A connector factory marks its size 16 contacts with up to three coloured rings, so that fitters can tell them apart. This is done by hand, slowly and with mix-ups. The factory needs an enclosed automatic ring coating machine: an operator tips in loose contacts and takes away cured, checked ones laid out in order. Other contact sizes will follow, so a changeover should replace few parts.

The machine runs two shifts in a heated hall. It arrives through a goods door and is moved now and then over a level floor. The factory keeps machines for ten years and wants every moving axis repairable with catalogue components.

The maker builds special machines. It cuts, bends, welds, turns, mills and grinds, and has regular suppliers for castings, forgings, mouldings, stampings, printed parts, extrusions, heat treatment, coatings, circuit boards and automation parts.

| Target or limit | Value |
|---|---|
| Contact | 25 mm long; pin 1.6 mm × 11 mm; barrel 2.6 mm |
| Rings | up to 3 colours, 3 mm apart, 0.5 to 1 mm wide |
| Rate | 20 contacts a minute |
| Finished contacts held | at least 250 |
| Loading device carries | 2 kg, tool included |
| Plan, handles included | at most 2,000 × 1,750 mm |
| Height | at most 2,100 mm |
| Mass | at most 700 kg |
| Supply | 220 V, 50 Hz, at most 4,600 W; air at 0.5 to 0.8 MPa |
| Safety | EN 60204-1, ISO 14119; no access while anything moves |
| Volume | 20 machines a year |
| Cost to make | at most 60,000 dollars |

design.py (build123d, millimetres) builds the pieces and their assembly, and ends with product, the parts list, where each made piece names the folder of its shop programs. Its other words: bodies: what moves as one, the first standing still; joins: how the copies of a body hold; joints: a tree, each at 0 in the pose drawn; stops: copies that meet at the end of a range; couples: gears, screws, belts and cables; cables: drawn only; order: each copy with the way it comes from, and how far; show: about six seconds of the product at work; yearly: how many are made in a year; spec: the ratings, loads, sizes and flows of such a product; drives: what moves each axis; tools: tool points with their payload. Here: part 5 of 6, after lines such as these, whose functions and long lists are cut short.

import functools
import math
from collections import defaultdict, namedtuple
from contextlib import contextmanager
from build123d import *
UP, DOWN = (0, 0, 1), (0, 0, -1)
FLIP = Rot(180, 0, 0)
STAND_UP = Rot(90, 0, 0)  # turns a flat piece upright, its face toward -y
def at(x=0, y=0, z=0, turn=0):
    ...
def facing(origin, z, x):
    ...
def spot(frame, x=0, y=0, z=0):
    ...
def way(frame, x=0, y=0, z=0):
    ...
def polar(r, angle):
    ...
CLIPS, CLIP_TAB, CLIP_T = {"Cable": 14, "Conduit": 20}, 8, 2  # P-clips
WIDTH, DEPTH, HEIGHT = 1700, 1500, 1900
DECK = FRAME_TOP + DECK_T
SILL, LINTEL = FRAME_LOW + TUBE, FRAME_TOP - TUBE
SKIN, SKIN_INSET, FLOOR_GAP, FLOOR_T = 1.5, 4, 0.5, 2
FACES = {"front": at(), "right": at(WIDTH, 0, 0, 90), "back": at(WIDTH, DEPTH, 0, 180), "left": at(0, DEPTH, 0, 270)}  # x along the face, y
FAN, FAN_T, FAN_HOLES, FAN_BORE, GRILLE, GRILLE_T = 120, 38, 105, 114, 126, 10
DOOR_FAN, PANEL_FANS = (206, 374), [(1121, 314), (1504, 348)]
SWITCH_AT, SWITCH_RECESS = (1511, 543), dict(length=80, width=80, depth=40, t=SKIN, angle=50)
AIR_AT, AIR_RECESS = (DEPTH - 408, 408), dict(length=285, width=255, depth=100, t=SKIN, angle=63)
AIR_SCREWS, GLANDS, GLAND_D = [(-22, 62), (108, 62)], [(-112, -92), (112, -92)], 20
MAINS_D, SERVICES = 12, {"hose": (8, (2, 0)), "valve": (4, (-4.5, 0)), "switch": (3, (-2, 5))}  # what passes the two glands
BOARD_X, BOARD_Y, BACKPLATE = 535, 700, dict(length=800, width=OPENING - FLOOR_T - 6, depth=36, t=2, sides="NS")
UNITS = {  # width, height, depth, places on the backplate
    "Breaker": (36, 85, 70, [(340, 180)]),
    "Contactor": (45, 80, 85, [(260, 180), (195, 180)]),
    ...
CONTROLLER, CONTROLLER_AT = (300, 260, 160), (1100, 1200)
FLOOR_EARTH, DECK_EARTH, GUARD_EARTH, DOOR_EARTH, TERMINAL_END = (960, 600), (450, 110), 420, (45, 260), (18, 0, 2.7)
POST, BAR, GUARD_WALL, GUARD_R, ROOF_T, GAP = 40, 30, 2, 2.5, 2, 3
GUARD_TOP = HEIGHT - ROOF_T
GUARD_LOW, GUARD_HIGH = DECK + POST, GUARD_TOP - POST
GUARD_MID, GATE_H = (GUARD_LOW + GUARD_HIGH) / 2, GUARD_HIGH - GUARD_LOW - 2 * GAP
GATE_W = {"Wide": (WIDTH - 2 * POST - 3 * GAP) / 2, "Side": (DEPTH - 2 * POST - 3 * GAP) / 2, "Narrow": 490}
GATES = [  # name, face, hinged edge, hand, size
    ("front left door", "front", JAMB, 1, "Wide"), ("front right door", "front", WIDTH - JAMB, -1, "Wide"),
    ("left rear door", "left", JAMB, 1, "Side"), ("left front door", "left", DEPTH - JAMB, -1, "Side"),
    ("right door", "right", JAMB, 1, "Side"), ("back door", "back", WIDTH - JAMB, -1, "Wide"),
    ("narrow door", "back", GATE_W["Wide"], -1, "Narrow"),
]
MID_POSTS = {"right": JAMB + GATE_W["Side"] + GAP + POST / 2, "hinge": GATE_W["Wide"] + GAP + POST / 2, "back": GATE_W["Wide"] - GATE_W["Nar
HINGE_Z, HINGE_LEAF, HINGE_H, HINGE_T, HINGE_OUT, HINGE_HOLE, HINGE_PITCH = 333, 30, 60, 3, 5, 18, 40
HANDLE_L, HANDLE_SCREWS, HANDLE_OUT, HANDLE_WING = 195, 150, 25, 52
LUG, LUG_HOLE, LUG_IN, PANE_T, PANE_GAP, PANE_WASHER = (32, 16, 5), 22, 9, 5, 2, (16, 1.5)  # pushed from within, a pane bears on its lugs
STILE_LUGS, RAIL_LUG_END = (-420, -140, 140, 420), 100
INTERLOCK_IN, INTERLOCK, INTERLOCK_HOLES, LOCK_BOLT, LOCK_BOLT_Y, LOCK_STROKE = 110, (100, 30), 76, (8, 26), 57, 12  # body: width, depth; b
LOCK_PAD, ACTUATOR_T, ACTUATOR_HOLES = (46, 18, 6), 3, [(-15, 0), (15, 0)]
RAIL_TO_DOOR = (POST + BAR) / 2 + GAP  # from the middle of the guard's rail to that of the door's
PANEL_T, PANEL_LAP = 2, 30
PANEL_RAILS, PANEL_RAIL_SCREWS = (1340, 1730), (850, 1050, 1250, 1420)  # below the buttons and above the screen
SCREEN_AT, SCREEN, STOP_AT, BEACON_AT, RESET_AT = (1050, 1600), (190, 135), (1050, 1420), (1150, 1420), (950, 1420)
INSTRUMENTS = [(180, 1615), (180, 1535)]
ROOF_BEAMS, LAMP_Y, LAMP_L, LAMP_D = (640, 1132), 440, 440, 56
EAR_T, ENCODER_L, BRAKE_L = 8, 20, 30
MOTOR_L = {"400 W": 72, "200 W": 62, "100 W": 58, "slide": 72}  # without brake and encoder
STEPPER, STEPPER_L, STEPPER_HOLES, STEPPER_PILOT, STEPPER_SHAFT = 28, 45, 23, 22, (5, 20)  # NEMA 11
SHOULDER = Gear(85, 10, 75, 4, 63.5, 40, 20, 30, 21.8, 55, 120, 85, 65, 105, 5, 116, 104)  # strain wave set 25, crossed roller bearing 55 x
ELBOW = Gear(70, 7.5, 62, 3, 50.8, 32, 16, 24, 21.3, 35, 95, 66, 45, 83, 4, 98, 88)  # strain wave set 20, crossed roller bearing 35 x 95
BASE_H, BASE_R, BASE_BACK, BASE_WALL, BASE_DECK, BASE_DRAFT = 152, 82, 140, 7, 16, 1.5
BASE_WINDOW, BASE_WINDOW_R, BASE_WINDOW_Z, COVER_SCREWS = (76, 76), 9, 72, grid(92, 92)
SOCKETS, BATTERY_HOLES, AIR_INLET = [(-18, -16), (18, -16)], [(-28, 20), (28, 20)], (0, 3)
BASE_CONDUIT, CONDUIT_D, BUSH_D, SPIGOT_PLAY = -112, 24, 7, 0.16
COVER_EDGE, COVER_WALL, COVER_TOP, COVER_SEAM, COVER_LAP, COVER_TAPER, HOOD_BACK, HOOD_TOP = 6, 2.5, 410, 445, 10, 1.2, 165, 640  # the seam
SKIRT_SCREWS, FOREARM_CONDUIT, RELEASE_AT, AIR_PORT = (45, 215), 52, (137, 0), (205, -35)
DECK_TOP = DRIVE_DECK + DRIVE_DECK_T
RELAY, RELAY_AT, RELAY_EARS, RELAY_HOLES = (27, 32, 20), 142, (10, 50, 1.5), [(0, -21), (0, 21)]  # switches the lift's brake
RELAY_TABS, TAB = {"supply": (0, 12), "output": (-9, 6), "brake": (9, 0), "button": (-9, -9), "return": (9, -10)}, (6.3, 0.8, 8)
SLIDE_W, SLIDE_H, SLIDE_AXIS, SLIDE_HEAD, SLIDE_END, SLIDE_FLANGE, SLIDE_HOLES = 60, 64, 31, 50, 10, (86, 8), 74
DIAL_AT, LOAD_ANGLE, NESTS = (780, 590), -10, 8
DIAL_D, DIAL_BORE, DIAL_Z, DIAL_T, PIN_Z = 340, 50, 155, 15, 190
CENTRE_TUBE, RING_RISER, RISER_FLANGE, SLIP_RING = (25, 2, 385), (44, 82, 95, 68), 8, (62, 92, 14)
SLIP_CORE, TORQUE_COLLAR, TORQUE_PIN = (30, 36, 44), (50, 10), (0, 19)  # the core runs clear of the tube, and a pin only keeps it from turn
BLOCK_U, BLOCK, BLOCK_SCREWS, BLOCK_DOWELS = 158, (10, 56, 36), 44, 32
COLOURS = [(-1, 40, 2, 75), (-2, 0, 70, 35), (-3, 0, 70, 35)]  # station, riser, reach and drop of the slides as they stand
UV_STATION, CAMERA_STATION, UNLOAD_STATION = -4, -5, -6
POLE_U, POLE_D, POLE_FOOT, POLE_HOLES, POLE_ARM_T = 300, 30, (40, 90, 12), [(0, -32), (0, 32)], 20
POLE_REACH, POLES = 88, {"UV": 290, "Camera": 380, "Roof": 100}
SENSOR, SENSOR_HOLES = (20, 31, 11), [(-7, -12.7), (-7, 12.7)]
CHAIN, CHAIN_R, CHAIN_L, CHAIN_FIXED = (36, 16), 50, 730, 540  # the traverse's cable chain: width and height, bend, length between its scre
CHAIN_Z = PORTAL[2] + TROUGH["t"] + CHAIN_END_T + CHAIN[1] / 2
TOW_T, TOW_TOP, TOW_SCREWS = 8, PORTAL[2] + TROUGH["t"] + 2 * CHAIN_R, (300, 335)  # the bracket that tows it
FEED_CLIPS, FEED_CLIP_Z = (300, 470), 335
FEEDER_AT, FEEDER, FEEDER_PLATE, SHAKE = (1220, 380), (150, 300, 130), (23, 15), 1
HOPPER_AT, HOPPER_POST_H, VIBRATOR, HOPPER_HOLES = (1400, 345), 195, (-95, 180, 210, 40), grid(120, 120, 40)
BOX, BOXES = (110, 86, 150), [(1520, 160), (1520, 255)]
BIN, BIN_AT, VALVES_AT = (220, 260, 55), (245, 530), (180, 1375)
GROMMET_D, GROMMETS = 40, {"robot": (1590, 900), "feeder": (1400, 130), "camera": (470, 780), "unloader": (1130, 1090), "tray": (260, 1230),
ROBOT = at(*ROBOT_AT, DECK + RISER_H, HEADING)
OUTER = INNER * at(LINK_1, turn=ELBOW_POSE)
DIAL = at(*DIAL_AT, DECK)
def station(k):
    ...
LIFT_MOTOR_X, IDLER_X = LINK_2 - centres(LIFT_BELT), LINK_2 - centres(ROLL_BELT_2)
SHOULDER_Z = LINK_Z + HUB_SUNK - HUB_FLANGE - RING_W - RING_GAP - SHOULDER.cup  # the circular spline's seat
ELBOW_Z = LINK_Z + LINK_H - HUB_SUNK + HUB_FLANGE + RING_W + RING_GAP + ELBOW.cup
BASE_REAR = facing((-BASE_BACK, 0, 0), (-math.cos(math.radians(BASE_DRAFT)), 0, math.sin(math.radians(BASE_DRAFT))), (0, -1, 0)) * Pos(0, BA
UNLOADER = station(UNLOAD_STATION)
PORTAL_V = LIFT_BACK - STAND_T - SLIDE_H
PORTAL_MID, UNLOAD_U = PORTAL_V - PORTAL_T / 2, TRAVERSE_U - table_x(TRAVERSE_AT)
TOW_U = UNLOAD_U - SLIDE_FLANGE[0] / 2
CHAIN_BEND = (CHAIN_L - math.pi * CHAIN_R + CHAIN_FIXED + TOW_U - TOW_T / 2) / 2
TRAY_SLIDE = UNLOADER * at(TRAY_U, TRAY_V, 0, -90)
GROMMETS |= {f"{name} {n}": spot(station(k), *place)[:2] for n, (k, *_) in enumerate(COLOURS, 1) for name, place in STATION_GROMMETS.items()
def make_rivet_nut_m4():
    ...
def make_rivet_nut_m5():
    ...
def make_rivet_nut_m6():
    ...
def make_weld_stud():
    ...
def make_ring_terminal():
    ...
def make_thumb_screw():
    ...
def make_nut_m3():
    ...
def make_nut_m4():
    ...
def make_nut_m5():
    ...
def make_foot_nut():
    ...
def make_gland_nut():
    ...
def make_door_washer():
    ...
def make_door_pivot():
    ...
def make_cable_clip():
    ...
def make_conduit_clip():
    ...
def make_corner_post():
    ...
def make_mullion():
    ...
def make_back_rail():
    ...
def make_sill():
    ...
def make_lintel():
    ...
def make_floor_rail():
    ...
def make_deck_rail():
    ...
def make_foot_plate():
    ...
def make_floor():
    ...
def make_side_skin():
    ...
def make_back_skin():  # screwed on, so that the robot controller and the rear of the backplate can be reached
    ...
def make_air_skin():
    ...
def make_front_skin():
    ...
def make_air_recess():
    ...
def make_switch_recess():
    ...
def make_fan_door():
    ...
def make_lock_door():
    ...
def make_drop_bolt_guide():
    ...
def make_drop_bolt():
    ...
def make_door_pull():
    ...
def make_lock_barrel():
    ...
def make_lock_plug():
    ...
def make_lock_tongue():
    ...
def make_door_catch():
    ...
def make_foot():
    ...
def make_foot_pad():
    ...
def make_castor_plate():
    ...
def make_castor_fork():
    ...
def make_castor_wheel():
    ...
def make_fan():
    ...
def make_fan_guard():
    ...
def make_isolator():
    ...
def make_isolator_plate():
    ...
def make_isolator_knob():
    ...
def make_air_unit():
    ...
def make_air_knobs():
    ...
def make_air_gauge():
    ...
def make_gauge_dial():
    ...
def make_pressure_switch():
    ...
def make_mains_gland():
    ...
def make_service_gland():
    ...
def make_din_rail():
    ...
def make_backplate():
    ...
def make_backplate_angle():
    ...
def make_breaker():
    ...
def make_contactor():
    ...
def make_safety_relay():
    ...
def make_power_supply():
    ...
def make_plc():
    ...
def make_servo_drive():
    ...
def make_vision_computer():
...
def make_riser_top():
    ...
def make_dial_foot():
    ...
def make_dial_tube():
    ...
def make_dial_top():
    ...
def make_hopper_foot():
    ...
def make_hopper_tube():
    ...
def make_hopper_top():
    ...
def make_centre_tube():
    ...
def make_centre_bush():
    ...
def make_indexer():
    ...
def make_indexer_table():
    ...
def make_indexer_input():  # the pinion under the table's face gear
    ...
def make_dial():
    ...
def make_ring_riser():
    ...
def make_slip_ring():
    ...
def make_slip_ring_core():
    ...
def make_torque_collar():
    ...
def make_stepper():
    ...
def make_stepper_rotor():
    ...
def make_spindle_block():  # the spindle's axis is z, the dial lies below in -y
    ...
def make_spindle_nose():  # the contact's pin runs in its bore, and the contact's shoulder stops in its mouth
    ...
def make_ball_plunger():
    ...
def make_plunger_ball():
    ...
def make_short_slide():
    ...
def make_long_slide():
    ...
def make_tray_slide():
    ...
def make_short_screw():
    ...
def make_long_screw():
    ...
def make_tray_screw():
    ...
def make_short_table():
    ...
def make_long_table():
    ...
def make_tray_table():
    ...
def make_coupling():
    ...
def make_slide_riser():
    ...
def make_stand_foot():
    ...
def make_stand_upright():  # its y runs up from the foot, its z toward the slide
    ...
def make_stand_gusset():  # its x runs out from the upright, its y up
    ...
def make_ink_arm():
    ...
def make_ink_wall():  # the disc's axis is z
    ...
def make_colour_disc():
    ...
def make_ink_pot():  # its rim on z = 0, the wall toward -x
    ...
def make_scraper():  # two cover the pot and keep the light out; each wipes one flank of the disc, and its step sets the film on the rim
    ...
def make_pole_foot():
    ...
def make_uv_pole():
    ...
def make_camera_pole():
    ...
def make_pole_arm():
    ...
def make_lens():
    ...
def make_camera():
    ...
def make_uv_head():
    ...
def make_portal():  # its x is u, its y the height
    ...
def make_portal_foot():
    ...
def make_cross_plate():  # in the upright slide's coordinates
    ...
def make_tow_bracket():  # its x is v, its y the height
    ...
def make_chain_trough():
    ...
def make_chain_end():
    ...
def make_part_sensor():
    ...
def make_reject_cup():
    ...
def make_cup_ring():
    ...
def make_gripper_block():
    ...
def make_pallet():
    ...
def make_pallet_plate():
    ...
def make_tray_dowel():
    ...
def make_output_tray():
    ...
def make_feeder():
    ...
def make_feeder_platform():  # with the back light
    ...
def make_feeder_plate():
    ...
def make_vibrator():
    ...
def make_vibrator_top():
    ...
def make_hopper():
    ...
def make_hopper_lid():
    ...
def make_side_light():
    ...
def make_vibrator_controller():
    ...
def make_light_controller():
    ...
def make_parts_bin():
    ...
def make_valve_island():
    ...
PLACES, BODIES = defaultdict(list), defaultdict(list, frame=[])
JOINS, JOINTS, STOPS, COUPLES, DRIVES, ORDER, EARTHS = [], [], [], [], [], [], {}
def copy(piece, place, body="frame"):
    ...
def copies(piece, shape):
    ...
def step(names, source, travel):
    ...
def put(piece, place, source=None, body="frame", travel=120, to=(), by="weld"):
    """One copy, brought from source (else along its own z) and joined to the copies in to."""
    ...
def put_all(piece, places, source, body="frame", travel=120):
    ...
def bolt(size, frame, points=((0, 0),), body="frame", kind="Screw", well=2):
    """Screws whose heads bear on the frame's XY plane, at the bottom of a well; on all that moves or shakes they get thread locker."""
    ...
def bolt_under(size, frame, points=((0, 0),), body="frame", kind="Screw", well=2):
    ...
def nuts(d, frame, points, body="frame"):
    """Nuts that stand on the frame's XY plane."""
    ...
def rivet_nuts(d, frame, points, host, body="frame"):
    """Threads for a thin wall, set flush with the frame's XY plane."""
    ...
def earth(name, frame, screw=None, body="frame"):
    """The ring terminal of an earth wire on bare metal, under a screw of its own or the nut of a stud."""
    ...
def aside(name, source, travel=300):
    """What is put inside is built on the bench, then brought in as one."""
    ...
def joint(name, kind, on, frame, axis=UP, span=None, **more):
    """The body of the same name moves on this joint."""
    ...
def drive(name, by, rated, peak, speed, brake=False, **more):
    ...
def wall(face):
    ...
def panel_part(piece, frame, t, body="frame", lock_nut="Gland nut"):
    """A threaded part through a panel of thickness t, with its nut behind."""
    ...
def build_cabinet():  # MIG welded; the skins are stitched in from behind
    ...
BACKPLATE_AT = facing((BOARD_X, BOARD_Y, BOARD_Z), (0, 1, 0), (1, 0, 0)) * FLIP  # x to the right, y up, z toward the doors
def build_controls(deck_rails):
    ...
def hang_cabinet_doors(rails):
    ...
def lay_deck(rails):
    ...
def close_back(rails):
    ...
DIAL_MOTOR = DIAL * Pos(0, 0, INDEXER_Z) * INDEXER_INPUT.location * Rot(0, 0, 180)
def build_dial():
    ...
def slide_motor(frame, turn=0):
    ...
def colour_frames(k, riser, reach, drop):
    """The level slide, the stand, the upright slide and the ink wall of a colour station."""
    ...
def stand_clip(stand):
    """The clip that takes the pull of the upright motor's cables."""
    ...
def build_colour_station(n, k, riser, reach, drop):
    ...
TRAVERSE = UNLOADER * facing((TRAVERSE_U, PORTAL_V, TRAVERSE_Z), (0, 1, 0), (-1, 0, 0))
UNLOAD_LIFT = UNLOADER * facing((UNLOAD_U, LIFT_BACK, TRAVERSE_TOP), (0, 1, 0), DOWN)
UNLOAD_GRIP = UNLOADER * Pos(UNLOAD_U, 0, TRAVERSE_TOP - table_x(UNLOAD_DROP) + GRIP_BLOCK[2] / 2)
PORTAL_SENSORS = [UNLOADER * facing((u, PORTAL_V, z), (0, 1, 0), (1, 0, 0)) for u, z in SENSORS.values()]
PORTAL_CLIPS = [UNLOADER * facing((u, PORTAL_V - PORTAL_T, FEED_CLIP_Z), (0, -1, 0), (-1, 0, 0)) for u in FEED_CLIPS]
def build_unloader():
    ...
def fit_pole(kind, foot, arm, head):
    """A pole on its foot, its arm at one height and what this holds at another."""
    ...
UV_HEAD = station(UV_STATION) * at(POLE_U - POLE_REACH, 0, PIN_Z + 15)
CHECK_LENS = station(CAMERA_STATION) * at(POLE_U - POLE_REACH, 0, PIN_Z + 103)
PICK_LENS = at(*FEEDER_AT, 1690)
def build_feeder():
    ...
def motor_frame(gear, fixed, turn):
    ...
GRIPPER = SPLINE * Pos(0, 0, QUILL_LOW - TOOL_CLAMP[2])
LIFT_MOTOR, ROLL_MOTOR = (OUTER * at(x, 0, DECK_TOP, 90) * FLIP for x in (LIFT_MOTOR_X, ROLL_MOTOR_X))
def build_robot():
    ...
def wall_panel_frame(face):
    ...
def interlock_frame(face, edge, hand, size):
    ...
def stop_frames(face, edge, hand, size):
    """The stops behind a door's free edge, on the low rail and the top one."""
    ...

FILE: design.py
def build_guard():
    """Gives the post that each door hangs on."""
    half, low, high = POST / 2, {}, {}
    with aside("guard", UP, 900):  # TIG welded and polished
        posts = []
        for face, frame in FACES.items():
            posts.append(put("Plain post" if face == "back" else "Guard post", frame * at(half, half, GUARD_MID), to=list(low.values())[-1:]))
            low[face] = put(f"{face.title()} low rail", frame * at(0, half, DECK + half), way(frame, y=-1), to=posts[-1:] + posts[:face == "left"])
        mids = [(face, put(piece, FACES[face] * at(MID_POSTS[key], half, GUARD_MID), to=[low[face]])) for piece, face, key in (("Mid post", "right", "right"), ("Hinge post", "back", "hinge"), ("Mid post", "back", "back"))]
        for z in PANEL_RAILS:
            rail = put("Panel rail", FACES["right"] * at(0, half, z), (1, 0, 0), to=[mids[0][1], posts[2]])
            rivet_nuts(4, FACES["right"] * facing((0, POST, z), (0, 1, 0), (1, 0, 0)), [(x, 0) for x in PANEL_RAIL_SCREWS], rail)
        for k, (face, frame) in enumerate(FACES.items()):
            high[face] = put(f"{face.title()} top rail", frame * at(0, half, GUARD_HIGH + half), to=[posts[k], posts[(k + 1) % 4], *(post for side, post in mids if side == face)])
        beam, _ = (put(piece, at(x, 0, GUARD_HIGH + half, 90), to=[high["front"], high["back"]]) for piece, x in zip(("Lamp beam", "Camera beam"), ROOF_BEAMS))
        for face, frame in FACES.items():
            inward = frame * facing((0, POST, 0), (0, 1, 0), (1, 0, 0))  # its y runs downward
            rivet_nuts(4, frame * Pos(0, half, GUARD_TOP), [(x, 0) for x in rail_screws(face)], high[face])
            for rail, z in ((high[face], GUARD_HIGH + half), (low[face], DECK + half)):
                if points := [(x, -z) for x in inner_screws(face, z > GUARD_MID)]:
                    rivet_nuts(4, inward, points, rail)
        for _, face, *gate in GATES:
            for frame, rail in zip(stop_frames(face, *gate), (low[face], high[face])):
                put("Door stop", frame, travel=20, to=[rail])
                put("Door buffer", frame * Pos(0, RAIL_TO_DOOR) * FLIP, travel=50)
        bond = FACES["back"] * facing((GUARD_EARTH, POST, DECK + half), (0, 1, 0), (-1, 0, 0))
        rivet_nuts(5, bond, [(0, 0)], low["back"])
        lamp = at(ROOF_BEAMS[0], LAMP_Y, GUARD_HIGH)
        rivet_nuts(4, lamp * FLIP, lamp_ears(), beam)
    for face, frame in FACES.items():
        bolt("M6x12", frame * Pos(0, half, DECK + GUARD_WALL), [(x, 0) for x in rail_screws(face)], well=400)
    earth("guard", bond, "M5x12")
    for face, piece in (("right", "Operator panel"), ("back", "Rear panel")):
        frame = wall_panel_frame(face)
        put(piece, frame, way(frame, z=-1), travel=20)
        bolt_under("M4x12", frame, panel_holes(face), kind="Button screw")
    front = wall_panel_frame("right") * Pos(0, 0, PANEL_T)
    rivet_nuts(4, front, screen_screws(), "Operator panel-1")
    put("Touch screen", front * Pos(*SCREEN_AT))
    bolt("M4x16", front * Pos(0, 0, 6), screen_screws(), kind="Button screw")
    for piece, place in (("Stop button", STOP_AT), ("Reset button", RESET_AT), ("Status lamp", BEACON_AT)):
        panel_part(piece, front * Pos(*place), PANEL_T, lock_nut="Button nut")
    for place in INSTRUMENTS:
        frame = wall_panel_frame("back") * Pos(*place) * Rot(0, 180, 0)
        put("Instrument", frame, travel=40)
        bolt_under("M4x10", frame * Pos(0, 0, -PANEL_T), instrument_ears(), kind="Button screw")
        nuts(4, frame * Pos(0, 0, 3), instrument_ears())
    step([copy("Lamp holder", lamp), copy("Lamp tube", lamp)], DOWN, 40)
    bolt_under("M4x12", lamp * Pos(0, 0, -3), lamp_ears(), kind="Button screw")
    fit_pole("Roof", at(ROOF_BEAMS[1], FEEDER_AT[1], GUARD_HIGH) * Rot(0, 180, 0), PICK_LENS * at(-POLE_REACH, 0, 62, 180), PICK_LENS)
    for door, *gate in GATES:
        name, switch = f"{door} lock", interlock_frame(*gate)
        shot = switch * Pos(0, LOCK_BOLT_Y, -RAIL_TO_DOOR - 8)
        unit = step([copy("Door interlock", switch), copy("Interlock bolt", shot, name)], way(switch, y=1), 60)
        bolt("M4x14", switch * facing((0, POST + 5, 0), (0, 1, 0), (1, 0, 0)), [(s * INTERLOCK_HOLES / 2, 0) for s in (-1, 1)], kind="Button screw", well=INTERLOCK[1])
        joint(name, "slide", "frame", shot, span=(0, LOCK_STROKE))
        STOPS.extend({"joint": name, "at": end, "between": unit[::-1]} for end in (0, LOCK_STROKE))
        drive(name, unit, 8, 15, 100)
    put("Roof", at(z=GUARD_TOP))
    bolt("M4x12", at(z=HEIGHT), roof_screws(), kind="Button screw")
    return [mids[1][1] if size == "Narrow" else posts[(list(FACES).index(face) + (hand < 0)) % 4] for _, face, _, hand, size in GATES]


def hang_gate(buffer, post, name, face, edge, hand, size):
    w, frame = GATE_W[size], FACES[face] * at(edge, 0, GUARD_MID) * Rot(0, 180 * (hand < 0), 0)
    free, glass, out = frame * Pos(w) * Rot(0, 180, 0), frame * Pos(0, LUG_IN) * STAND_UP, way(frame, y=-1)
    hinges = [frame * Pos(-GAP / 2, -HINGE_OUT, z) for z in (-HINGE_Z, HINGE_Z)]
    pair = [(0, s * HINGE_PITCH / 2) for s in (-1, 1)]
    for hinge in hinges:
        rivet_nuts(4, hinge * Pos(-HINGE_HOLE, HINGE_OUT) * STAND_UP, pair, post)
    with aside(name, out, 80):  # TIG welded and polished
        stiles = [put("Hinge stile", frame, body=name)]
        rails = [put(f"{size} door rail", frame * Pos(w / 2, 0, s * GATE_H / 2) * Rot(0, 90 * s, 0), out, name, 50, stiles) for s in (-1, 1)]
        stiles.append(put("Handle stile", free, out, name, 50, rails))
        places = lugs(size)
        hosts = [stile for stile in stiles for _ in STILE_LUGS] + rails * len(places)
        JOINS.extend([lug, host, "weld"] for lug, host in zip(put_all("Pane lug", [glass * place for place in places], out, name, 30), hosts))
        tongue, inward = interlock_frame(face, edge, hand, size) * facing((0, BAR + LOCK_PAD[2], -RAIL_TO_DOOR), (0, 1, 0), (1, 0, 0)), way(frame, y=1)
        put("Lock pad", tongue, body=name, travel=30, to=[rails[hand > 0]])
        inside = glass * Pos(0, 0, -LUG[2] - PANE_T)
        put(f"{size} pane", inside, inward, name, 30)
        put_all("Pane screw", [inside * place * Pos(LUG_HOLE) * FLIP for place in places], inward, name, 14)
        grip, ends = free * Pos(BAR / 2 - 5), [(0, s * HANDLE_SCREWS / 2) for s in (-1, 1)]
        rivet_nuts(4, grip * STAND_UP, ends, stiles[1], name)
        put("Door handle", grip, out, name, 30)
        bolt("M4x12", grip * Pos(0, -3) * STAND_UP, ends, name, "Button screw")
        put("Door actuator", tongue, body=name, travel=30)
        put_all("Security screw", [tongue * Pos(*p, ACTUATOR_T) for p in ACTUATOR_HOLES], inward, name, 10)
        for hinge in hinges:
            rivet_nuts(4, hinge * Pos(HINGE_HOLE, HINGE_OUT) * STAND_UP, pair, stiles[0], name)
            step([copy("Fixed leaf", hinge), copy("Moving leaf", hinge, name)], out, 20)
            bolt("M4x12", hinge * Pos(HINGE_HOLE, HINGE_OUT - HINGE_T) * STAND_UP, pair, name, "Button screw")
    ORDER[-1]["aside"] = {BODIES[f"{name} lock"][0]: [0, 0, LOCK_STROKE]}
    for hinge in hinges:
        bolt("M4x12", hinge * Pos(-HINGE_HOLE, HINGE_OUT - HINGE_T) * STAND_UP, pair, kind="Button screw")
    joint(name, "hinge", "frame", hinges[0], DOWN, (0, 175), after={f"{name} lock": LOCK_STROKE})
    STOPS.append({"joint": name, "at": 0, "between": [rails[hand > 0], buffer]})


long_rails, top_rails = build_cabinet()
build_controls(top_rails)
hang_cabinet_doors(long_rails)
lay_deck(top_rails)
close_back(long_rails)
build_dial()
for number, colour in enumerate(COLOURS, 1):
    build_colour_station(number, *colour)
build_unloader()
fit_pole("UV", station(UV_STATION) * at(POLE_U), UV_HEAD * at(POLE_REACH, 0, 45), UV_HEAD)
fit_pole("Camera", station(CAMERA_STATION) * at(POLE_U), CHECK_LENS * at(POLE_REACH, 0, 47), CHECK_LENS)
build_feeder()
build_robot()
for number, (jamb, gate) in enumerate(zip(build_guard(), GATES), 1):
    hang_gate(f"Door buffer-{2 * number}", jamb, *gate)

# Supply
#   220 V, 21 A: mains cable 3 x 4 mm2 > gland > isolator 32 A > breaker 25 A > 4 mm2 > left terminals, a fuse for each way: power supply, fans, robot controller (7 A), contactors
#   24 V, 40 A: power supply > 10 mm2 > left terminals, a fuse for each way: PLC, safety relay, logic and brakes of the servo drives, door locks, vision computer, machine lamp, contactors
#   switched, 220 V on two poles and 24 V on the third (2.5 mm2, 16 A): two contactors in series > right terminals, a fuse for each way: three servo drives and the vibrator controller;
#     UV driver, feeder controller, the eight spindles (0.75 mm2, 8 A), each disc stepper (2 A), and the PLC's outputs for the valves
#   the stop button, or a call to open a door: the safety relay has the robot and the drives brake under power; 0.5 s later it drops their safe torque off, both contactors and
#     the dump valve, and only then lets the solenoids draw the doors' bolts; the reset button works once all doors are locked and both contactors' mirror contacts have closed
#   earth: mains > terminals > a wire of its own to the floor, the deck, the guard and each cabinet door; each mains cable has its earth core
#   air, 6 bar: hose > dump valve and filter regulator > valve island > a red tube to each gripper; without air their springs keep hold of the contacts
# Drivers and their cables
#   shoulder and elbow, 400 W; lift, 200 W, 4.8 A peak; roll, 100 W, 2.7 A peak: robot controller > power cable > base socket > conduit > a lead to each motor
#     the controller limits the currents to what the reducers bear: shoulder 2.1 A and 5.4 A peak, elbow 1.4 A and 3.1 A peak
#   their four encoders: robot controller > signal cable > base socket > conduit > a lead to each; the cell in the base keeps their counts
#   lift brake, 24 V 0.3 A: the controller's brake output > signal cable > resting contact of the brake relay > brake; the release button switches the relay over to the cable's 24 V
#   reach 1 and 2, dip 1 and 2: servo drive 1; reach 3, dip 3, dial, tray: drive 2; traverse, unloader lift: drive 3; 200 W, 4.8 A peak; a power cable (0.75 mm2, with the brake's pair) and an encoder cable each
#     the drives hold the reach and dip motors to half their rated torque
#   disc and spindle steppers, 0.7 A each, drivers built in: 24 V from the right terminals, where the PLC's CAN bus joins their cables; the spindles in a chain, through the centre tube and the slip ring
#   feeder coils, back light and side light: feeder controller; hopper: vibrator controller; both take their orders from the PLC
#   cameras: vision computer; each ring light: its camera's strobe output; UV head: UV driver; valves, pressure switch, nest and tray sensors, status lamp, screen and meters: PLC
#   stop button, reset button and the chain of seven door locks: safety relay, two channels; fans and machine lamp: terminals

CABLES = []
BLACK_LEAD, RED_TUBE, GREY_HOSE, EARTH_WIRE = "black rubber", "#d8323c plastic", "#9a9c9e plastic", "#9ab820 plastic"
ALWAYS, SWITCHED = 0, 1  # the two terminal strips
MAINS_FEED, DC_FEED, SWITCHED_FEED, SPINDLE_LEAD = 10, 12, 8, 6  # across two cores of 4, 10 and 2.5 mm2, and across four of 0.75
WORLD = Location()
LOOM = defaultdict(int)  # how many cables have taken each way


def on(frame, *points, body="frame"):
    return [(body, Vector(spot(frame, *p))) for p in points]


def cable(d, corners, finish=BLACK_LEAD, bend=8):
    """A cable along straight runs; its corners are rounded to bend diameters, or as far as the runs allow."""
    runs = [b - a for (_, a), (_, b) in zip(corners, corners[1:])]
    ways = [run.normalized() for run in runs]
    halves = [math.radians(a.get_angle(b)) / 2 for a, b in zip(ways, ways[1:])]
    wish = [0, *(bend * d * math.tan(half) for half in halves), 0]
    share = [min(1, run.length / (a + b + 1e-6)) for run, a, b in zip(runs, wish, wish[1:])]
    through = [(*corners[0], ways[0])]
    for k, (body, corner) in enumerate(corners[1:-1]):
        back, half = wish[k + 1] * min(share[k:k + 2]), halves[k]
        crown = [(corner + (ways[k + 1] - ways[k]).normalized() * back * math.tan(half / 2), (ways[k] + ways[k + 1]).normalized())] if half > 0.6 else []
        through += [(body, *stop) for stop in ((corner - ways[k] * back, ways[k]), *crown, (corner + ways[k + 1] * back, ways[k + 1]))]
    through.append((*corners[-1], ways[-1]))
    apart = [stop for stop, after in zip(through, through[1:]) if (stop[1] - after[1]).length > 0.5] + through[-1:]
    CABLES.append({"d": d, "finish": finish, "through": [[body, [round(v, 2) for v in point], [round(v, 4) for v in heading]] for body, point, heading in apart]})


def terminal(unit, row=-1, n=0, lane=None):
    """The next free terminal in a unit's upper (1) or lower row, and the way out to a lane in front of the backplate."""
    w, h, d, places = UNITS[unit]
    count = min(int(w // 12), 8)
    k = LOOM[unit, n, row] % count
    LOOM[unit, n, row] += 1
    LOOM["lanes"] += lane is None
    x, y = places[n][0] + (k - (count - 1) / 2) * w / count, places[n][1] + row * (h / 2 - 7)
    return on(BACKPLATE_AT, (x, y, d - 12), (x, y, lane or 200 + 9 * (LOOM["lanes"] % 12)))


def link(d, first, second, finish=BLACK_LEAD):
    """A wire between two units on the backplate."""
    lane = 175 + 4 * (LOOM["links"] % 5)
    LOOM["links"] += 1
    cable(d, terminal(*first, lane=lane) + terminal(*second, lane=lane)[::-1], finish)


def grommet(name, height):
    """The next free place in a grommet, from under the deck's rails to that height above the deck."""
    LOOM[name] += 1
    place = at(*GROMMETS[name], DECK) * Pos(*(polar(11, 51 * LOOM[name]) if LOOM[name] < 8 else polar(3, 180 * LOOM[name])))
    return on(place, (0, 0, -110 - 9 * LOOM[name]), (0, 0, height))


def up_through(name, height, start):
    """From the backplate to a grommet; the cables for the rear of the deck pass round its right edge."""
    if GROMMETS[name][1] < BOARD_Y:
        return start + grommet(name, height)
    LOOM["edge"] += 1
    x, z = 990 + 10 * (LOOM["edge"] % 5), 540 + 10 * (LOOM["edge"] // 5)
    return start + on(WORLD, (x, start[-1][1].Y, z), (x, BOARD_Y + 160, z)) + grommet(name, height)


def plug(motor, size, back, *way_out, body="frame", side=0):
    """A servo's socket at that distance behind its face; the cable leaves it outward, or to one side."""
    return on(motor, (side * 0.15 * size, size / 2 + (4.5 if side else 7), -back), *((x, y, z - back) for x, y, z in way_out), body=body)


def through_clip(kind, clip, offset, run, body="frame"):
    """A cable's straight run through a P-clip, that far to one side of its middle."""
    r = CLIPS[kind] / 2
    return on(clip, *((x, r + CLIP_TAB + offset, r + CLIP_T) for x in run), body=body)


def stepper_way():
    return terminal("Terminal block", n=SWITCHED)


def servo_cables(drive_number, hole, height, motor, lead, braked=False, body="frame", between=lambda k: []):
    """Power and encoder cable of a slide's motor."""
    length = MOTOR_L["slide"]
    for k, (d, back) in enumerate(((8, length - 12), (6, length + ENCODER_L + BRAKE_L * braked - 9))):
        start = terminal("Servo drive", 1 if k else -1, drive_number)
        cable(d, up_through(hole, height + 12 * k, start) + between(k) + plug(motor, 60, back, (0, 37 + lead + 12 * k, 0), body=body)[::-1], bend=4 if height < 100 and not braked else 8)


def wire_cabinet():
    air = wall("left") * Pos(*AIR_AT, SKIN - AIR_RECESS["depth"])
    switch = wall("front") * Pos(*SWITCH_AT, -SWITCH_RECESS["depth"])
    mains, service = (air * Pos(*gland) for gland in GLANDS)
    cable(MAINS_D, on(WORLD, (-230, 640, 6), (-90, 560, 6)) + on(mains, (0, 0, 150), (0, 0, -70)) + on(WORLD, (330, 200, 230), (1300, 200, 230)) + on(switch, (0, -15, -160), (0, -15, -62)))
    cable(MAINS_FEED, on(switch, (0, 15, -62), (0, 15, -330)) + terminal("Breaker", 1)[::-1])
    cable(10, on(WORLD, (-230, 600, 5), (-70, 520, 5)) + on(air, (-50, 15, 170), (-50, 15, 58)), GREY_HOSE, 14)
    valves = at(*VALVES_AT, DECK)
    (hose, hose_at), (coil, coil_at), (sensor, sensor_at) = SERVICES.values()
    outlet = on(air, (112, 15, 36), (142, 15, 36), (140, -30, 85)) + on(service, (*hose_at, 85), (*hose_at, -120))
    cable(hose, up_through("tray", 70, outlet + on(WORLD, (330, 420, 330))) + on(valves, (60, -75, 14), (60, -30, 14)), GREY_HOSE)
    cable(coil, on(air, (-55, 104, 37), (-55, 122, 37), (30, 122, 90), (125, 60, 95)) + on(service, (*coil_at, 100), (*coil_at, -160)) + terminal("Safety relay")[::-1])
    cable(sensor, on(air, (-97, -2, 50), (-97, -35, 50), (-60, -45, 80)) + on(service, (*sensor_at, 70), (*sensor_at, -140)) + terminal("PLC")[::-1])
    cable(5, up_through("tray", 90, terminal("PLC")) + on(valves, (14, -90, 37), (14, -40, 37)))
    always, switched = (("Terminal block", 1, n) for n in (ALWAYS, SWITCHED))
    contactors = ((always, ("Contactor", 1, 0)), (("Contactor", -1, 0), ("Contactor", 1, 1)), (("Contactor", -1, 1), switched))
    link(MAINS_FEED, ("Breaker", -1), always)
    for first, second in ((always, ("Power supply", 1)), *contactors, *((switched, ("Servo drive", 1, n)) for n in range(3))):
        link(6, first, second)
    link(DC_FEED, ("Power supply", -1), always, "#2848a8 plastic")
    for pair in (*((always, (unit, 1)) for unit in ("PLC", "Safety relay", "Vision computer")), *contactors, (switched, ("PLC", 1)), (switched, ("UV driver", 1))):
        link(SWITCHED_FEED if pair in contactors else 4, *pair, "#2848a8 plastic")
    for first, second in (*((("Safety relay", 1), ("Contactor", 1, n)) for n in range(2)), (("PLC", 1), ("Servo drive", 1, 2)), (("Servo drive", -1, 2), ("Servo drive", 1, 1)),
                          (("Servo drive", -1, 1), ("Servo drive", 1, 0)), (("PLC", 1), ("Vision computer", 1)), (("PLC", 1), ("UV driver", 1))):
        link(4, first, second, "#3f9a50 plastic")
    for n in range(3):  # logic supply and safe torque off
        link(4, always, ("Servo drive", -1, n), "#2848a8 plastic")
        link(4, ("Safety relay", -1), ("Servo drive", 1, n), "#e0c020 plastic")
    for first, second in ((("Safety relay", -1), ("Contactor", -1, 0)), (("Contactor", -1, 0), ("Contactor", -1, 1)), (("Contactor", -1, 1), ("Safety relay", -1)), (("Safety relay", 1), ("PLC", 1))):
        link(3, first, second, "#e0c020 plastic")  # the mirror contacts' loop, and the call to brake
    link(4, ("PLC", -1), switched, "#3f9a50 plastic")
    controller = at(*CONTROLLER_AT, SILL + FLOOR_T)
    for d, x, start in ((8, -110, terminal("Terminal block")), (5, -70, terminal("PLC", 1)), (5, -30, terminal("Safety relay"))):
        cable(d, start + on(controller, (x, -700, 110), (x, -CONTROLLER[1] / 2, 110)))
    for x, z in PANEL_FANS:
        cable(5, on(wall("front") * Pos(x, z), (-52, -38, -FAN_T), (-52, -38, -130)) + terminal("Terminal block")[::-1])
    fan = at(DOOR_FAN[0], SKIN, DOOR_FAN[1]) * STAND_UP
    slack = on(WORLD, (75, 110, 180), (75, 185, 400), (190, 185, 400))  # the loop gives the door its swing
    cable(5, on(fan, (-52, -38, -FAN_T), (-52, -38, -80), (-110, -100, -60), body="fan door") + slack + terminal("Terminal block")[::-1])


def wire_earths():
    bar, straight = ("Terminal block", -1, SWITCHED), (60, *TERMINAL_END[1:])
    cable(4, terminal(*bar) + on(EARTHS["floor"], straight, TERMINAL_END), EARTH_WIRE)
    cable(4, terminal(*bar) + on(EARTHS["deck"], (120, 0, 70), straight, TERMINAL_END), EARTH_WIRE)
    cable(4, up_through("guard", 45, terminal(*bar)) + on(EARTHS["guard"], (150, 0, 30), straight, TERMINAL_END), EARTH_WIRE)
    for door, side in (("fan door", 1), ("lock door", -1)):  # each with a loop behind its pivots
        x = spot(EARTHS[door])[0]
        cable(4, terminal(*bar) + on(WORLD, (x, 170, 215), (x + 50 * side, 110, 200)) + on(EARTHS[door], (straight[0], 0, 50), straight, TERMINAL_END, body=door), EARTH_WIRE)


def wire_dial():
    servo_cables(1, "dial", 110, DIAL_MOTOR, 40)
    collar = DIAL_Z + DIAL_T + RING_RISER[2] + SLIP_RING[1] + SLIP_RING[2] / 2
    cable(SPINDLE_LEAD, stepper_way() + on(DIAL, (0, -140, -90), (0, 0, -90), (0, 0, collar + 55), (-62, 0, collar + 55), (-62, 0, collar), (-SLIP_CORE[2] / 2, 0, collar)))
    out, back = DIAL_Z + DIAL_T + RING_RISER[2] + 22, BLOCK_U - STEPPER_L
    cable(SPINDLE_LEAD, on(station(0), (SLIP_RING[0] / 2, 0, out), (62, 0, out), (75, -7, PIN_Z), (back, -7, PIN_Z), body="dial"))
    for k in range(NESTS - 1):
        cable(SPINDLE_LEAD, on(station(k), (back, 7, PIN_Z), (back - 28, 7, PIN_Z), body="dial") + on(station(k + 1), (back - 28, -7, PIN_Z), (back, -7, PIN_Z), body="dial"))


def wire_colour_station(n, k, riser, reach, drop):
    level, stand, upright, ink = colour_frames(k, riser, reach, drop)
    rides, hole = f"reach {n}", f"dip {n}"
    servo_cables(n // 3, rides, riser + SLIDE_AXIS + 4, slide_motor(level), 32)
    loop = lambda i: on(station(k), (500 + 12 * i, -40, 150)) + through_clip("Cable", stand_clip(stand), 3 - 7 * i, (-85, 28), rides)
    servo_cables(n // 3, hole, 70, slide_motor(upright), 85, True, rides, loop)
    stepper = on(ink, (0, STEPPER / 2, -36), (0, 70, -36), (75, 70, -36), body=hole)
    cable(5, up_through(hole, 110, stepper_way()) + on(stand, (30, -95, 230), body=rides) + stepper[::-1])


def feed_loop(offset=0):
    """Along the back of the portal, and round in a loop to the fixed end of the chain."""
    straight = through_clip("Conduit", PORTAL_CLIPS[0], offset, (FEED_CLIPS[0] - FEED_CLIPS[1] - 35, 35))
    low, back = FEED_CLIP_Z - CLIPS["Conduit"] / 2 - CLIP_TAB - offset, PORTAL_V - 100
    return straight + on(UNLOADER, (110, back, low - 30), (110, back + 10, CHAIN_Z + 12), (380, PORTAL_MID + offset, CHAIN_Z + 3), (CHAIN_FIXED - 35, PORTAL_MID + offset, CHAIN_Z + 3))


def chain_run(offset, past):
    """Along the chain, that far from its middle, and that far past the screws of its moving end."""
    v, tip, high = PORTAL_MID + offset, CHAIN_BEND + CHAIN_R, CHAIN_Z + 2 * CHAIN_R
    return on(UNLOADER, (CHAIN_FIXED + 8, v, CHAIN_Z), (tip, v, CHAIN_Z), (tip, v, high)) + on(UNLOADER, (TOW_U - TOW_T / 2 - past, v, high), body="traverse")


def through_chain(offset):
    return feed_loop(offset / 2) + chain_run(offset, 60)


def wire_unloader():
    servo_cables(2, "unloader", 240, slide_motor(TRAVERSE, -90), 70)
    servo_cables(2, "unloader", 300, slide_motor(UNLOAD_LIFT), 70, True, "traverse", lambda k: through_chain(8 * k - 7))
    cable(CLIPS["Conduit"], feed_loop(), bend=3.1)  # the conduit round that loop
    for side in (-1, 1):
        cable(CHAIN[1], chain_run(side * (CHAIN[0] - CHAIN[1]) / 2, -8), "black plastic")
    servo_cables(1, "tray", SLIDE_AXIS + 4, slide_motor(TRAY_SLIDE), 35)
    valve = on(at(*VALVES_AT, DECK), (36, -40, 37), (36, -100, 37)) + grommet("tray", 60)[::-1]
    fitting = on(UNLOAD_GRIP, (-60, 0, 40), (-60, 0, -45), (-17, 0, -45), body="unloader lift")
    cable(4, valve + grommet("unloader", 310) + through_chain(7) + on(UNLOADER, (UNLOAD_U - 85, -20, 425), body="traverse") + fitting, RED_TUBE, 12)
    for sensor, deck in zip(PORTAL_SENSORS, ([(480, -240, 60), (440, -225, 4), (280, -225, 4)], [])):  # along the deck and round the leg
        cable(4, up_through("unloader", 60, terminal("PLC")) + on(UNLOADER, *deck) + on(sensor, (85, 85, -60), (85, 70, 5.5), (0, 70, 5.5), (0, SENSOR[1] / 2, 5.5)))


def wire_heads():
    for d, head, top, unit in ((5, UV_HEAD, 118, "UV driver"), (6, CHECK_LENS, 161, "Vision computer")):
        cable(d, up_through("camera", spot(head, z=top)[2] - DECK + 95, terminal(unit)) + on(head, (0, 0, top + 95), (0, 0, top)), bend=12)
    for lens in (CHECK_LENS, PICK_LENS):  # from the ring light to the back of its camera
        cable(3, on(lens, (0, -18, 8), (0, -40, 8), (0, -40, 170), (0, -11, 170), (0, -11, 145)))
    vibrator_box, feeder_box = (at(*box, DECK) for box in BOXES)
    left, hopper = -BOX[0] / 2, at(*HOPPER_AT, DECK + HOPPER_POST_H)
    for d, box, z, unit in ((7, vibrator_box, 60, "Terminal block"), (5, vibrator_box, 90, "PLC"), (7, feeder_box, 60, "Terminal block"), (5, feeder_box, 90, "PLC")):
        cable(d, up_through("feeder", z, terminal(unit, n=SWITCHED * (unit != "PLC"))) + on(box, (left - 30, -22, z), (left, -22, z)))
    cable(8, on(at(*FEEDER_AT, DECK), (15, -FEEDER[1] / 2 - 22, 100), (15, -230, 100), (110, -200, 25)) + on(feeder_box, (left - 90, 5, 25), (left, 5, 25)))
    cable(6, on(hopper, (20, -90, 0), (20, -90, -75)) + on(vibrator_box, (left - 30, 25, 120), (left, 25, 120)))
    cable(4, on(hopper, (VIBRATOR[0] - 12, -60, 19), (VIBRATOR[0] - 12, -140, 19), (VIBRATOR[0] + 20, -140, -60)) + on(feeder_box, (left - 60, 25, 120), (left, 25, 120)))


def wire_robot():
    rear, controller = ROBOT * BASE_REAR, at(*CONTROLLER_AT, SILL + FLOOR_T)
    base_gland, top_gland = ROBOT * Pos(BASE_CONDUIT, 0, BASE_H), OUTER * Pos(FOREARM_CONDUIT, 0, COVER_TOP)
    shoulder = motor_frame(SHOULDER, ROBOT * Pos(0, 0, SHOULDER_Z) * FLIP, 90)
    for k, (d, (x, y)) in enumerate(zip((12, 9), SOCKETS)):  # power, then signal
        cable(d, on(controller, (CONTROLLER[0] / 2, 60 * k - 30, 100), (400, 60 * k - 30, 100)) + grommet("robot", 170) + on(rear, (x, y, 100), (x, y, 42)))
        cable(6, on(rear, (x, y, -12)) + on(base_gland, (12, -x, y + BASE_WINDOW_Z - BASE_H), (0, 3.5 - 7 * k, -40), (0, 3.5 - 7 * k, 16)))
        cable(5 - k, on(rear, (x, y - 5, -12), (x, y - 5, -45)) + plug(shoulder, 60, MOTOR_L["400 W"] + (10 if k else -12), (0, 60, 0))[::-1])
    cable(2.5, on(rear, (0, BATTERY_HOLES[0][1], -18), (0, BATTERY_HOLES[0][1], -60), (SOCKETS[1][0], SOCKETS[1][1] + 5, -60), (SOCKETS[1][0], SOCKETS[1][1] + 5, -12)))
    valve = on(at(*VALVES_AT, DECK), (58, -40, 37), (58, -90, 37)) + grommet("tray", 50)[::-1]
    cable(4, valve + grommet("robot", 190) + on(rear, (*AIR_INLET, 110), (*AIR_INLET, -38)) + on(base_gland, (5, 0, -30), (5, 0, 16)), RED_TUBE, 4)
    cable(CONDUIT_D, on(base_gland, (0, 0, 16), (0, 0, 200)) + on(top_gland, (0, 0, 310), (0, 0, 16), body="elbow"), "#2c2624 plastic", 4.5)

    def arm_lead(d, start, side, z, finish=BLACK_LEAD):
        """From a part in the outer link along one flank, and up into the conduit."""
        LOOM["conduit"] += 1
        x, y = polar(5, 45 * LOOM["conduit"])
        cable(d, start + on(top_gland, (x, side, z - COVER_TOP), (x, y, z - COVER_TOP), (x, y, 16), body="elbow"), finish, 3.3)

    elbow = motor_frame(ELBOW, OUTER * Pos(0, 0, ELBOW_Z), 90)
    arm_lead(4, plug(elbow, 60, MOTOR_L["400 W"] - 12, (38, 34.5, 0), body="elbow", side=1), -38, 364)
    arm_lead(3, plug(elbow, 60, MOTOR_L["400 W"] + 10, (-38, 34.5, 0), body="elbow", side=-1), 38, 385)
    arm_lead(3.5, plug(ROLL_MOTOR, 40, MOTOR_L["100 W"] - 12, (32, 24.5, 0), body="elbow", side=1), 32, 368)
    arm_lead(3, plug(ROLL_MOTOR, 40, MOTOR_L["100 W"] + 10, (-32, 24.5, 0), body="elbow", side=-1), -32, 383)
    arm_lead(4, plug(LIFT_MOTOR, 60, MOTOR_L["200 W"] - 12, (34, 34.5, 0), body="elbow", side=1), 34, 352)
    arm_lead(3, plug(LIFT_MOTOR, 60, MOTOR_L["200 W"] + BRAKE_L + 10, (-33, 34.5, 0), (-33, -20, 40), body="elbow", side=-1), -33, 350)
    relay = OUTER * Pos(RELAY_AT, 0, DECK_TOP + RELAY[2] + TAB[2])
    arm_lead(3.5, on(relay, (*RELAY_TABS["supply"], 0), (*RELAY_TABS["supply"], 20), (-20, 40, 8), body="elbow"), 40, 340)
    cable(2.5, on(relay, (*RELAY_TABS["brake"], 0), (*RELAY_TABS["brake"], 48), (LIFT_MOTOR_X - RELAY_AT - 28, 0, 48), body="elbow"))
    cable(2.5, on(relay, (*RELAY_TABS["button"], 0), (*RELAY_TABS["button"], 10), body="elbow") + on(OUTER, (*RELEASE_AT, COVER_TOP - 40), (*RELEASE_AT, COVER_TOP - 24), body="elbow"))
    fitting = on(GRIPPER, (-17, 0, -45), (-45, 0, -45), (-50, 0, -105), body="lift")  # the loop gives the quill its stroke
    arm_lead(4, fitting + on(OUTER, (AIR_PORT[0] + 20, AIR_PORT[1] - 50, 55), (AIR_PORT[0] - 25, AIR_PORT[1] - 35, 110), (*AIR_PORT, 190), (*AIR_PORT, 338), body="elbow"), AIR_PORT[1] - 3, 334, RED_TUBE)


def wire_guard():
    panel = wall_panel_frame("right") * Pos(0, 0, PANEL_T)
    for d, place, back, unit in ((6, SCREEN_AT, 36, "PLC"), (5, STOP_AT, 42, "Safety relay"), (4, BEACON_AT, 24, "PLC"), (4, RESET_AT, 24, "Safety relay")):
        cable(d, up_through("guard", place[1] - DECK - 150, terminal(unit)) + on(panel, (*place, -back - 35), (*place, -back)))
    meters = [wall_panel_frame("back") * Pos(*place) * Rot(0, 180, 0) for place in INSTRUMENTS]
    cable(4, up_through("guard", 560, terminal("PLC")) + on(meters[1], (0, -80, 11), (0, -33, 11)))
    cable(4, on(meters[1], (0, 33, 11)) + on(meters[0], (0, -33, 11)))
    under_roof = GUARD_TOP - 14
    cable(6, up_through("guard", under_roof - DECK, terminal("Vision computer")) + on(WORLD, (FEEDER_AT[0], 1390, under_roof), (*FEEDER_AT, under_roof)) + on(PICK_LENS, (0, 0, 161)))
    lamp = at(ROOF_BEAMS[0], LAMP_Y, GUARD_HIGH - LAMP_D / 2 - 5)
    cable(6, up_through("guard", spot(lamp)[2] - DECK, terminal("Terminal block")) + on(lamp, (0, 950, 0), (0, LAMP_L / 2, 0)))
    faces = ["back", "left", "front", "right"]
    chain = sorted(((faces.index(face), edge + hand * GATE_W[size] / 2), interlock_frame(face, edge, hand, size)) for _, face, edge, hand, size in GATES)
    inset, drop, end = POST + 14, -30, INTERLOCK[0] / 2
    cable(4, up_through("guard", GUARD_HIGH - DECK - 70, terminal("Safety relay")) + on(chain[0][1], (-200, inset, drop), (-end, inset, drop)))
    for ((side, _), here), ((next_side, _), there) in zip(chain, chain[1:]):
        corner = on(FACES[faces[next_side]], (inset, inset, GUARD_HIGH + POST / 2 + drop)) if next_side != side else []
        cable(4, on(here, (end, inset, drop)) + corner + on(there, (-end, inset, drop)))


wire_cabinet()
wire_dial()
for number, colour in enumerate(COLOURS, 1):
    wire_colour_station(number, *colour)
wire_unloader()
wire_heads()
wire_robot()
wire_guard()
wire_earths()


if __name__ == "__main__":
    assembly = Compound(children=[
        *copies("Corner post", make_corner_post()),  # Corner post
        *copies("Sill", make_sill()),  # Sill
        *copies("Floor rail", make_floor_rail()),  # Floor rail
        *copies("Back rail", make_back_rail()),  # Back rail
        *copies("Floor", make_floor()),  # Floor
        *copies("Lintel", make_lintel()),  # Lintel
        *copies("Deck rail", make_deck_rail()),  # Deck rail
        *copies("Mullion", make_mullion()),  # Mullion
        *copies("Front skin", make_front_skin()),  # Front skin
        *copies("Side skin", make_side_skin()),  # Side skin
        *copies("Air skin", make_air_skin()),  # Air skin
        *copies("Air recess", make_air_recess()),  # Air recess
        *copies("Switch recess", make_switch_recess()),  # Switch recess
        *copies("Foot plate", make_foot_plate()),  # Foot plate
        *copies("Castor plate", make_castor_plate()),  # Castor plate
        *copies("Castor fork", make_castor_fork()),  # Castor fork
        *copies("Castor wheel", make_castor_wheel()),  # Castor wheel
        *copies("Foot", make_foot()),  # Foot
        *copies("Foot pad", make_foot_pad()),  # Foot pad
        *copies("Foot nut", make_foot_nut()),  # Foot nut
        *copies("Fan", make_fan()),  # Fan
        *copies("Fan guard", make_fan_guard()),  # Fan guard
        *copies("Nut M5", make_nut_m5()),  # Nut M5
        *copies("Air unit", make_air_unit()),  # Air unit
        *copies("Air knobs", make_air_knobs()),  # Air knobs
        *copies("Pressure switch", make_pressure_switch()),  # Pressure switch
        *copies("Air gauge", make_air_gauge()),  # Air gauge
        *copies("Gauge dial", make_gauge_dial()),  # Gauge dial
        *copies("Nut M4", make_nut_m4()),  # Nut M4
        *copies("Mains gland", make_mains_gland()),  # Mains gland
        *copies("Gland nut", make_gland_nut()),  # Gland nut
        *copies("Service gland", make_service_gland()),  # Service gland
        *copies("Isolator", make_isolator()),  # Isolator
        *copies("Isolator plate", make_isolator_plate()),  # Isolator plate
        *copies("Isolator knob", make_isolator_knob()),  # Isolator knob
        *copies("Rivet nut M5", make_rivet_nut_m5()),  # Rivet nut M5
        *copies("Backplate", make_backplate()),  # Backplate
        *copies("Rivet nut M4", make_rivet_nut_m4()),  # Rivet nut M4
        *copies("DIN rail", make_din_rail()),  # DIN rail
        *copies("UV driver", make_uv_driver()),  # UV driver
        *copies("PLC", make_plc()),  # PLC
        *copies("Terminal block", make_terminal_block()),  # Terminal block
        *copies("Vision computer", make_vision_computer()),  # Vision computer
        *copies("Power supply", make_power_supply()),  # Power supply
        *copies("Servo drive", make_servo_drive()),  # Servo drive
        *copies("Safety relay", make_safety_relay()),  # Safety relay
        *copies("Contactor", make_contactor()),  # Contactor
        *copies("Breaker", make_breaker()),  # Breaker
        *copies("Backplate angle", make_backplate_angle()),  # Backplate angle
        *copies("Ring terminal", make_ring_terminal()),  # Ring terminal
        *copies("Door catch", make_door_catch()),  # Door catch
        *copies("Fan door", make_fan_door()),  # Fan door
        *copies("Weld stud", make_weld_stud()),  # Weld stud
        *copies("Door pull", make_door_pull()),  # Door pull
        *copies("Nut M3", make_nut_m3()),  # Nut M3
        *copies("Door washer", make_door_washer()),  # Door washer
        *copies("Door pivot", make_door_pivot()),  # Door pivot
        *copies("Lock door", make_lock_door()),  # Lock door
        *copies("Lock barrel", make_lock_barrel()),  # Lock barrel
        *copies("Lock plug", make_lock_plug()),  # Lock plug
        *copies("Drop bolt", make_drop_bolt()),  # Drop bolt
        *copies("Drop bolt guide", make_drop_bolt_guide()),  # Drop bolt guide
        *copies("Lock tongue", make_lock_tongue()),  # Lock tongue
        *copies("Rivet nut M6", make_rivet_nut_m6()),  # Rivet nut M6
        *copies("Deck", make_deck()),  # Deck
        *copies("Grommet", make_grommet()),  # Grommet
        *copies("Robot controller", make_robot_controller()),  # Robot controller
        *copies("Back skin", make_back_skin()),  # Back skin
        *copies("Dial foot", make_dial_foot()),  # Dial foot
        *copies("Centre tube", make_centre_tube()),  # Centre tube
        *copies("Dial tube", make_dial_tube()),  # Dial tube
        *copies("Dial top", make_dial_top()),  # Dial top
        *copies("Indexer", make_indexer()),  # Indexer
        *copies("Indexer table", make_indexer_table()),  # Indexer table
        *copies("Indexer input", make_indexer_input()),  # Indexer input
        *copies("Coupling", make_coupling()),  # Coupling
        *copies("Slide motor", make_slide_motor()),  # Slide motor
        *copies("Slide rotor", make_slide_rotor()),  # Slide rotor
        *copies("Dial", make_dial()),  # Dial
        *copies("Ring riser", make_ring_riser()),  # Ring riser
        *copies("Slip ring", make_slip_ring()),  # Slip ring
        *copies("Slip ring core", make_slip_ring_core()),  # Slip ring core
        *copies("Torque collar", make_torque_collar()),  # Torque collar
        *copies("Centre bush", make_centre_bush()),  # Centre bush
        *copies("Spindle block", make_spindle_block()),  # Spindle block
        *copies("Stepper", make_stepper()),  # Stepper
        *copies("Stepper rotor", make_stepper_rotor()),  # Stepper rotor
        *copies("Spindle nose", make_spindle_nose()),  # Spindle nose
        *copies("Ball plunger", make_ball_plunger()),  # Ball plunger
        *copies("Plunger ball", make_plunger_ball()),  # Plunger ball
        *copies("Contact", make_contact()),  # Contact
        *copies("Slide riser", make_slide_riser()),  # Slide riser
        *copies("Short slide", make_short_slide()),  # Short slide
        *copies("Short screw", make_short_screw()),  # Short screw
        *copies("Short table", make_short_table()),  # Short table
        *copies("Stand foot", make_stand_foot()),  # Stand foot
        *copies("Stand upright", make_stand_upright()),  # Stand upright
        *copies("Stand gusset", make_stand_gusset()),  # Stand gusset
        *copies("Braked motor", make_braked_motor()),  # Braked motor
        *copies("Braked rotor", make_braked_rotor()),  # Braked rotor
        *copies("Cable clip", make_cable_clip()),  # Cable clip
        *copies("Ink wall", make_ink_wall()),  # Ink wall
        *copies("Ink arm", make_ink_arm()),  # Ink arm
        *copies("Colour disc", make_colour_disc()),  # Colour disc
        *copies("Ink pot", make_ink_pot()),  # Ink pot
        *copies("Scraper", make_scraper()),  # Scraper
        *copies("Portal foot", make_portal_foot()),  # Portal foot
        *copies("Portal", make_portal()),  # Portal
        *copies("Part sensor", make_part_sensor()),  # Part sensor
        *copies("Conduit clip", make_conduit_clip()),  # Conduit clip
        *copies("Long slide", make_long_slide()),  # Long slide
        *copies("Long screw", make_long_screw()),  # Long screw
        *copies("Long table", make_long_table()),  # Long table
        *copies("Cross plate", make_cross_plate()),  # Cross plate
        *copies("Chain trough", make_chain_trough()),  # Chain trough
        *copies("Chain end", make_chain_end()),  # Chain end
        *copies("Tow bracket", make_tow_bracket()),  # Tow bracket
        *copies("Gripper", make_gripper()),  # Gripper
        *copies("Gripper jaw", make_gripper_jaw()),  # Gripper jaw
        *copies("Finger", make_finger()),  # Finger
        *copies("Gripper block", make_gripper_block()),  # Gripper block

        *copies("Tray slide", make_tray_slide()),  # Tray slide
        *copies("Tray screw", make_tray_screw()),  # Tray screw
        *copies("Tray table", make_tray_table()),  # Tray table
        *copies("Pallet", make_pallet()),  # Pallet
        *copies("Pallet plate", make_pallet_plate()),  # Pallet plate
        *copies("Tray dowel", make_tray_dowel()),  # Tray dowel
        *copies("Output tray", make_output_tray()),  # Output tray
        *copies("Cup ring", make_cup_ring()),  # Cup ring
        *copies("Reject cup", make_reject_cup()),  # Reject cup
        *copies("Pole foot", make_pole_foot()),  # Pole foot
        *copies("UV pole", make_uv_pole()),  # UV pole
        *copies("Pole arm", make_pole_arm()),  # Pole arm
        *copies("UV head", make_uv_head()),  # UV head
        *copies("Camera pole", make_camera_pole()),  # Camera pole
        *copies("Lens", make_lens()),  # Lens
        *copies("Camera", make_camera()),  # Camera
        *copies("Vibrator controller", make_vibrator_controller()),  # Vibrator controller
        *copies("Light controller", make_light_controller()),  # Light controller
        *copies("Feeder", make_feeder()),  # Feeder
        *copies("Feeder platform", make_feeder_platform()),  # Feeder platform
        *copies("Feeder plate", make_feeder_plate()),  # Feeder plate
        *copies("Hopper foot", make_hopper_foot()),  # Hopper foot
        *copies("Hopper tube", make_hopper_tube()),  # Hopper tube
        *copies("Hopper top", make_hopper_top()),  # Hopper top
        *copies("Vibrator", make_vibrator()),  # Vibrator
        *copies("Vibrator top", make_vibrator_top()),  # Vibrator top
        *copies("Side light", make_side_light()),  # Side light
        *copies("Hopper", make_hopper()),  # Hopper
        *copies("Hopper lid", make_hopper_lid()),  # Hopper lid
        *copies("Thumb screw", make_thumb_screw()),  # Thumb screw
        *copies("Valve island", make_valve_island()),  # Valve island
        *copies("Parts bin", make_parts_bin()),  # Parts bin
        *copies("Riser foot", make_riser_foot()),  # Riser foot
        *copies("Riser tube", make_riser_tube()),  # Riser tube
        *copies("Riser top", make_riser_top()),  # Riser top
        *copies("Robot base", make_robot_base()),  # Robot base
        *copies("Shoulder housing", make_shoulder_housing()),  # Shoulder housing
        *copies("Shoulder outer ring", make_shoulder_outer_ring()),  # Shoulder outer ring
        *copies("Shoulder inner ring", make_shoulder_inner_ring()),  # Shoulder inner ring
        *copies("Shoulder hub", make_shoulder_hub()),  # Shoulder hub
        *copies("Shoulder shim", make_shoulder_shim()),  # Shoulder shim
        *copies("Shoulder flexspline", make_shoulder_flexspline()),  # Shoulder flexspline
        *copies("Shoulder clamp ring", make_shoulder_clamp_ring()),  # Shoulder clamp ring
        *copies("Shoulder spline", make_shoulder_spline()),  # Shoulder spline
        *copies("Shoulder seal", make_shoulder_seal()),  # Shoulder seal
        *copies("Shoulder flange", make_shoulder_flange()),  # Shoulder flange
        *copies("Shoulder motor", make_shoulder_motor()),  # Shoulder motor
        *copies("Shoulder rotor", make_shoulder_rotor()),  # Shoulder rotor
        *copies("Shoulder encoder", make_shoulder_encoder()),  # Shoulder encoder
        *copies("Shoulder wave generator", make_shoulder_wave_generator()),  # Shoulder wave generator
        *copies("Shaft washer", make_shaft_washer()),  # Shaft washer
        *copies("Stop ring", make_stop_ring()),  # Stop ring
        *copies("Shoulder buffer", make_shoulder_buffer()),  # Shoulder buffer
        *copies("Base cover", make_base_cover()),  # Base cover
        *copies("Tube bush", make_tube_bush()),  # Tube bush
        *copies("Base socket", make_base_socket()),  # Base socket
        *copies("Encoder battery", make_encoder_battery()),  # Encoder battery
        *copies("Conduit gland", make_conduit_gland()),  # Conduit gland
        *copies("Inner link", make_inner_link()),  # Inner link
        *copies("Stop spacer", make_stop_spacer()),  # Stop spacer
        *copies("Elbow buffer", make_elbow_buffer()),  # Elbow buffer
        *copies("Shoulder cap", make_shoulder_cap()),  # Shoulder cap
        *copies("Outer link", make_outer_link()),  # Outer link
        *copies("Elbow housing", make_elbow_housing()),  # Elbow housing
        *copies("Elbow outer ring", make_elbow_outer_ring()),  # Elbow outer ring
        *copies("Elbow inner ring", make_elbow_inner_ring()),  # Elbow inner ring
        *copies("Elbow hub", make_elbow_hub()),  # Elbow hub
        *copies("Elbow shim", make_elbow_shim()),  # Elbow shim
        *copies("Elbow flexspline", make_elbow_flexspline()),  # Elbow flexspline
        *copies("Elbow clamp ring", make_elbow_clamp_ring()),  # Elbow clamp ring
        *copies("Elbow spline", make_elbow_spline()),  # Elbow spline
        *copies("Elbow seal", make_elbow_seal()),  # Elbow seal
        *copies("Elbow flange", make_elbow_flange()),  # Elbow flange
        *copies("Elbow motor", make_elbow_motor()),  # Elbow motor
        *copies("Elbow rotor", make_elbow_rotor()),  # Elbow rotor
        *copies("Elbow encoder", make_elbow_encoder()),  # Elbow encoder
        *copies("Elbow wave generator", make_elbow_wave_generator()),  # Elbow wave generator
        *copies("Nut housing", make_nut_housing()),  # Nut housing
        *copies("Spline nut", make_spline_nut()),  # Spline nut
        *copies("Spline pulley", make_spline_pulley()),  # Spline pulley
        *copies("Idler shaft", make_idler_shaft()),  # Idler shaft
        *copies("Idler key", make_idler_key()),  # Idler key
        *copies("Small pulley", make_small_pulley()),  # Small pulley
        *copies("Idler pulley", make_idler_pulley()),  # Idler pulley
        *copies("Idler outer ring", make_idler_outer_ring()),  # Idler outer ring
        *copies("Idler inner ring", make_idler_inner_ring()),  # Idler inner ring
        *copies("Wave washer", make_wave_washer()),  # Wave washer
        *copies("Second roll belt", make_second_roll_belt()),  # Second roll belt
        *copies("Tensioner stud", make_tensioner_stud()),  # Tensioner stud
        *copies("Tensioner roller", make_tensioner_roller()),  # Tensioner roller
        *copies("Drive deck", make_drive_deck()),  # Drive deck
        *copies("Deck post", make_deck_post()),  # Deck post
        *copies("Screw nut", make_screw_nut()),  # Screw nut
        *copies("Nut pulley", make_nut_pulley()),  # Nut pulley
        *copies("Lift motor", make_lift_motor()),  # Lift motor
        *copies("Lift rotor", make_lift_rotor()),  # Lift rotor
        *copies("Lift brake", make_lift_brake()),  # Lift brake
        *copies("Brake disc", make_brake_disc()),  # Brake disc
        *copies("Lift encoder", make_lift_encoder()),  # Lift encoder
        *copies("Lift pulley", make_lift_pulley()),  # Lift pulley
        *copies("Roll motor", make_roll_motor()),  # Roll motor
        *copies("Roll rotor", make_roll_rotor()),  # Roll rotor
        *copies("Roll encoder", make_roll_encoder()),  # Roll encoder
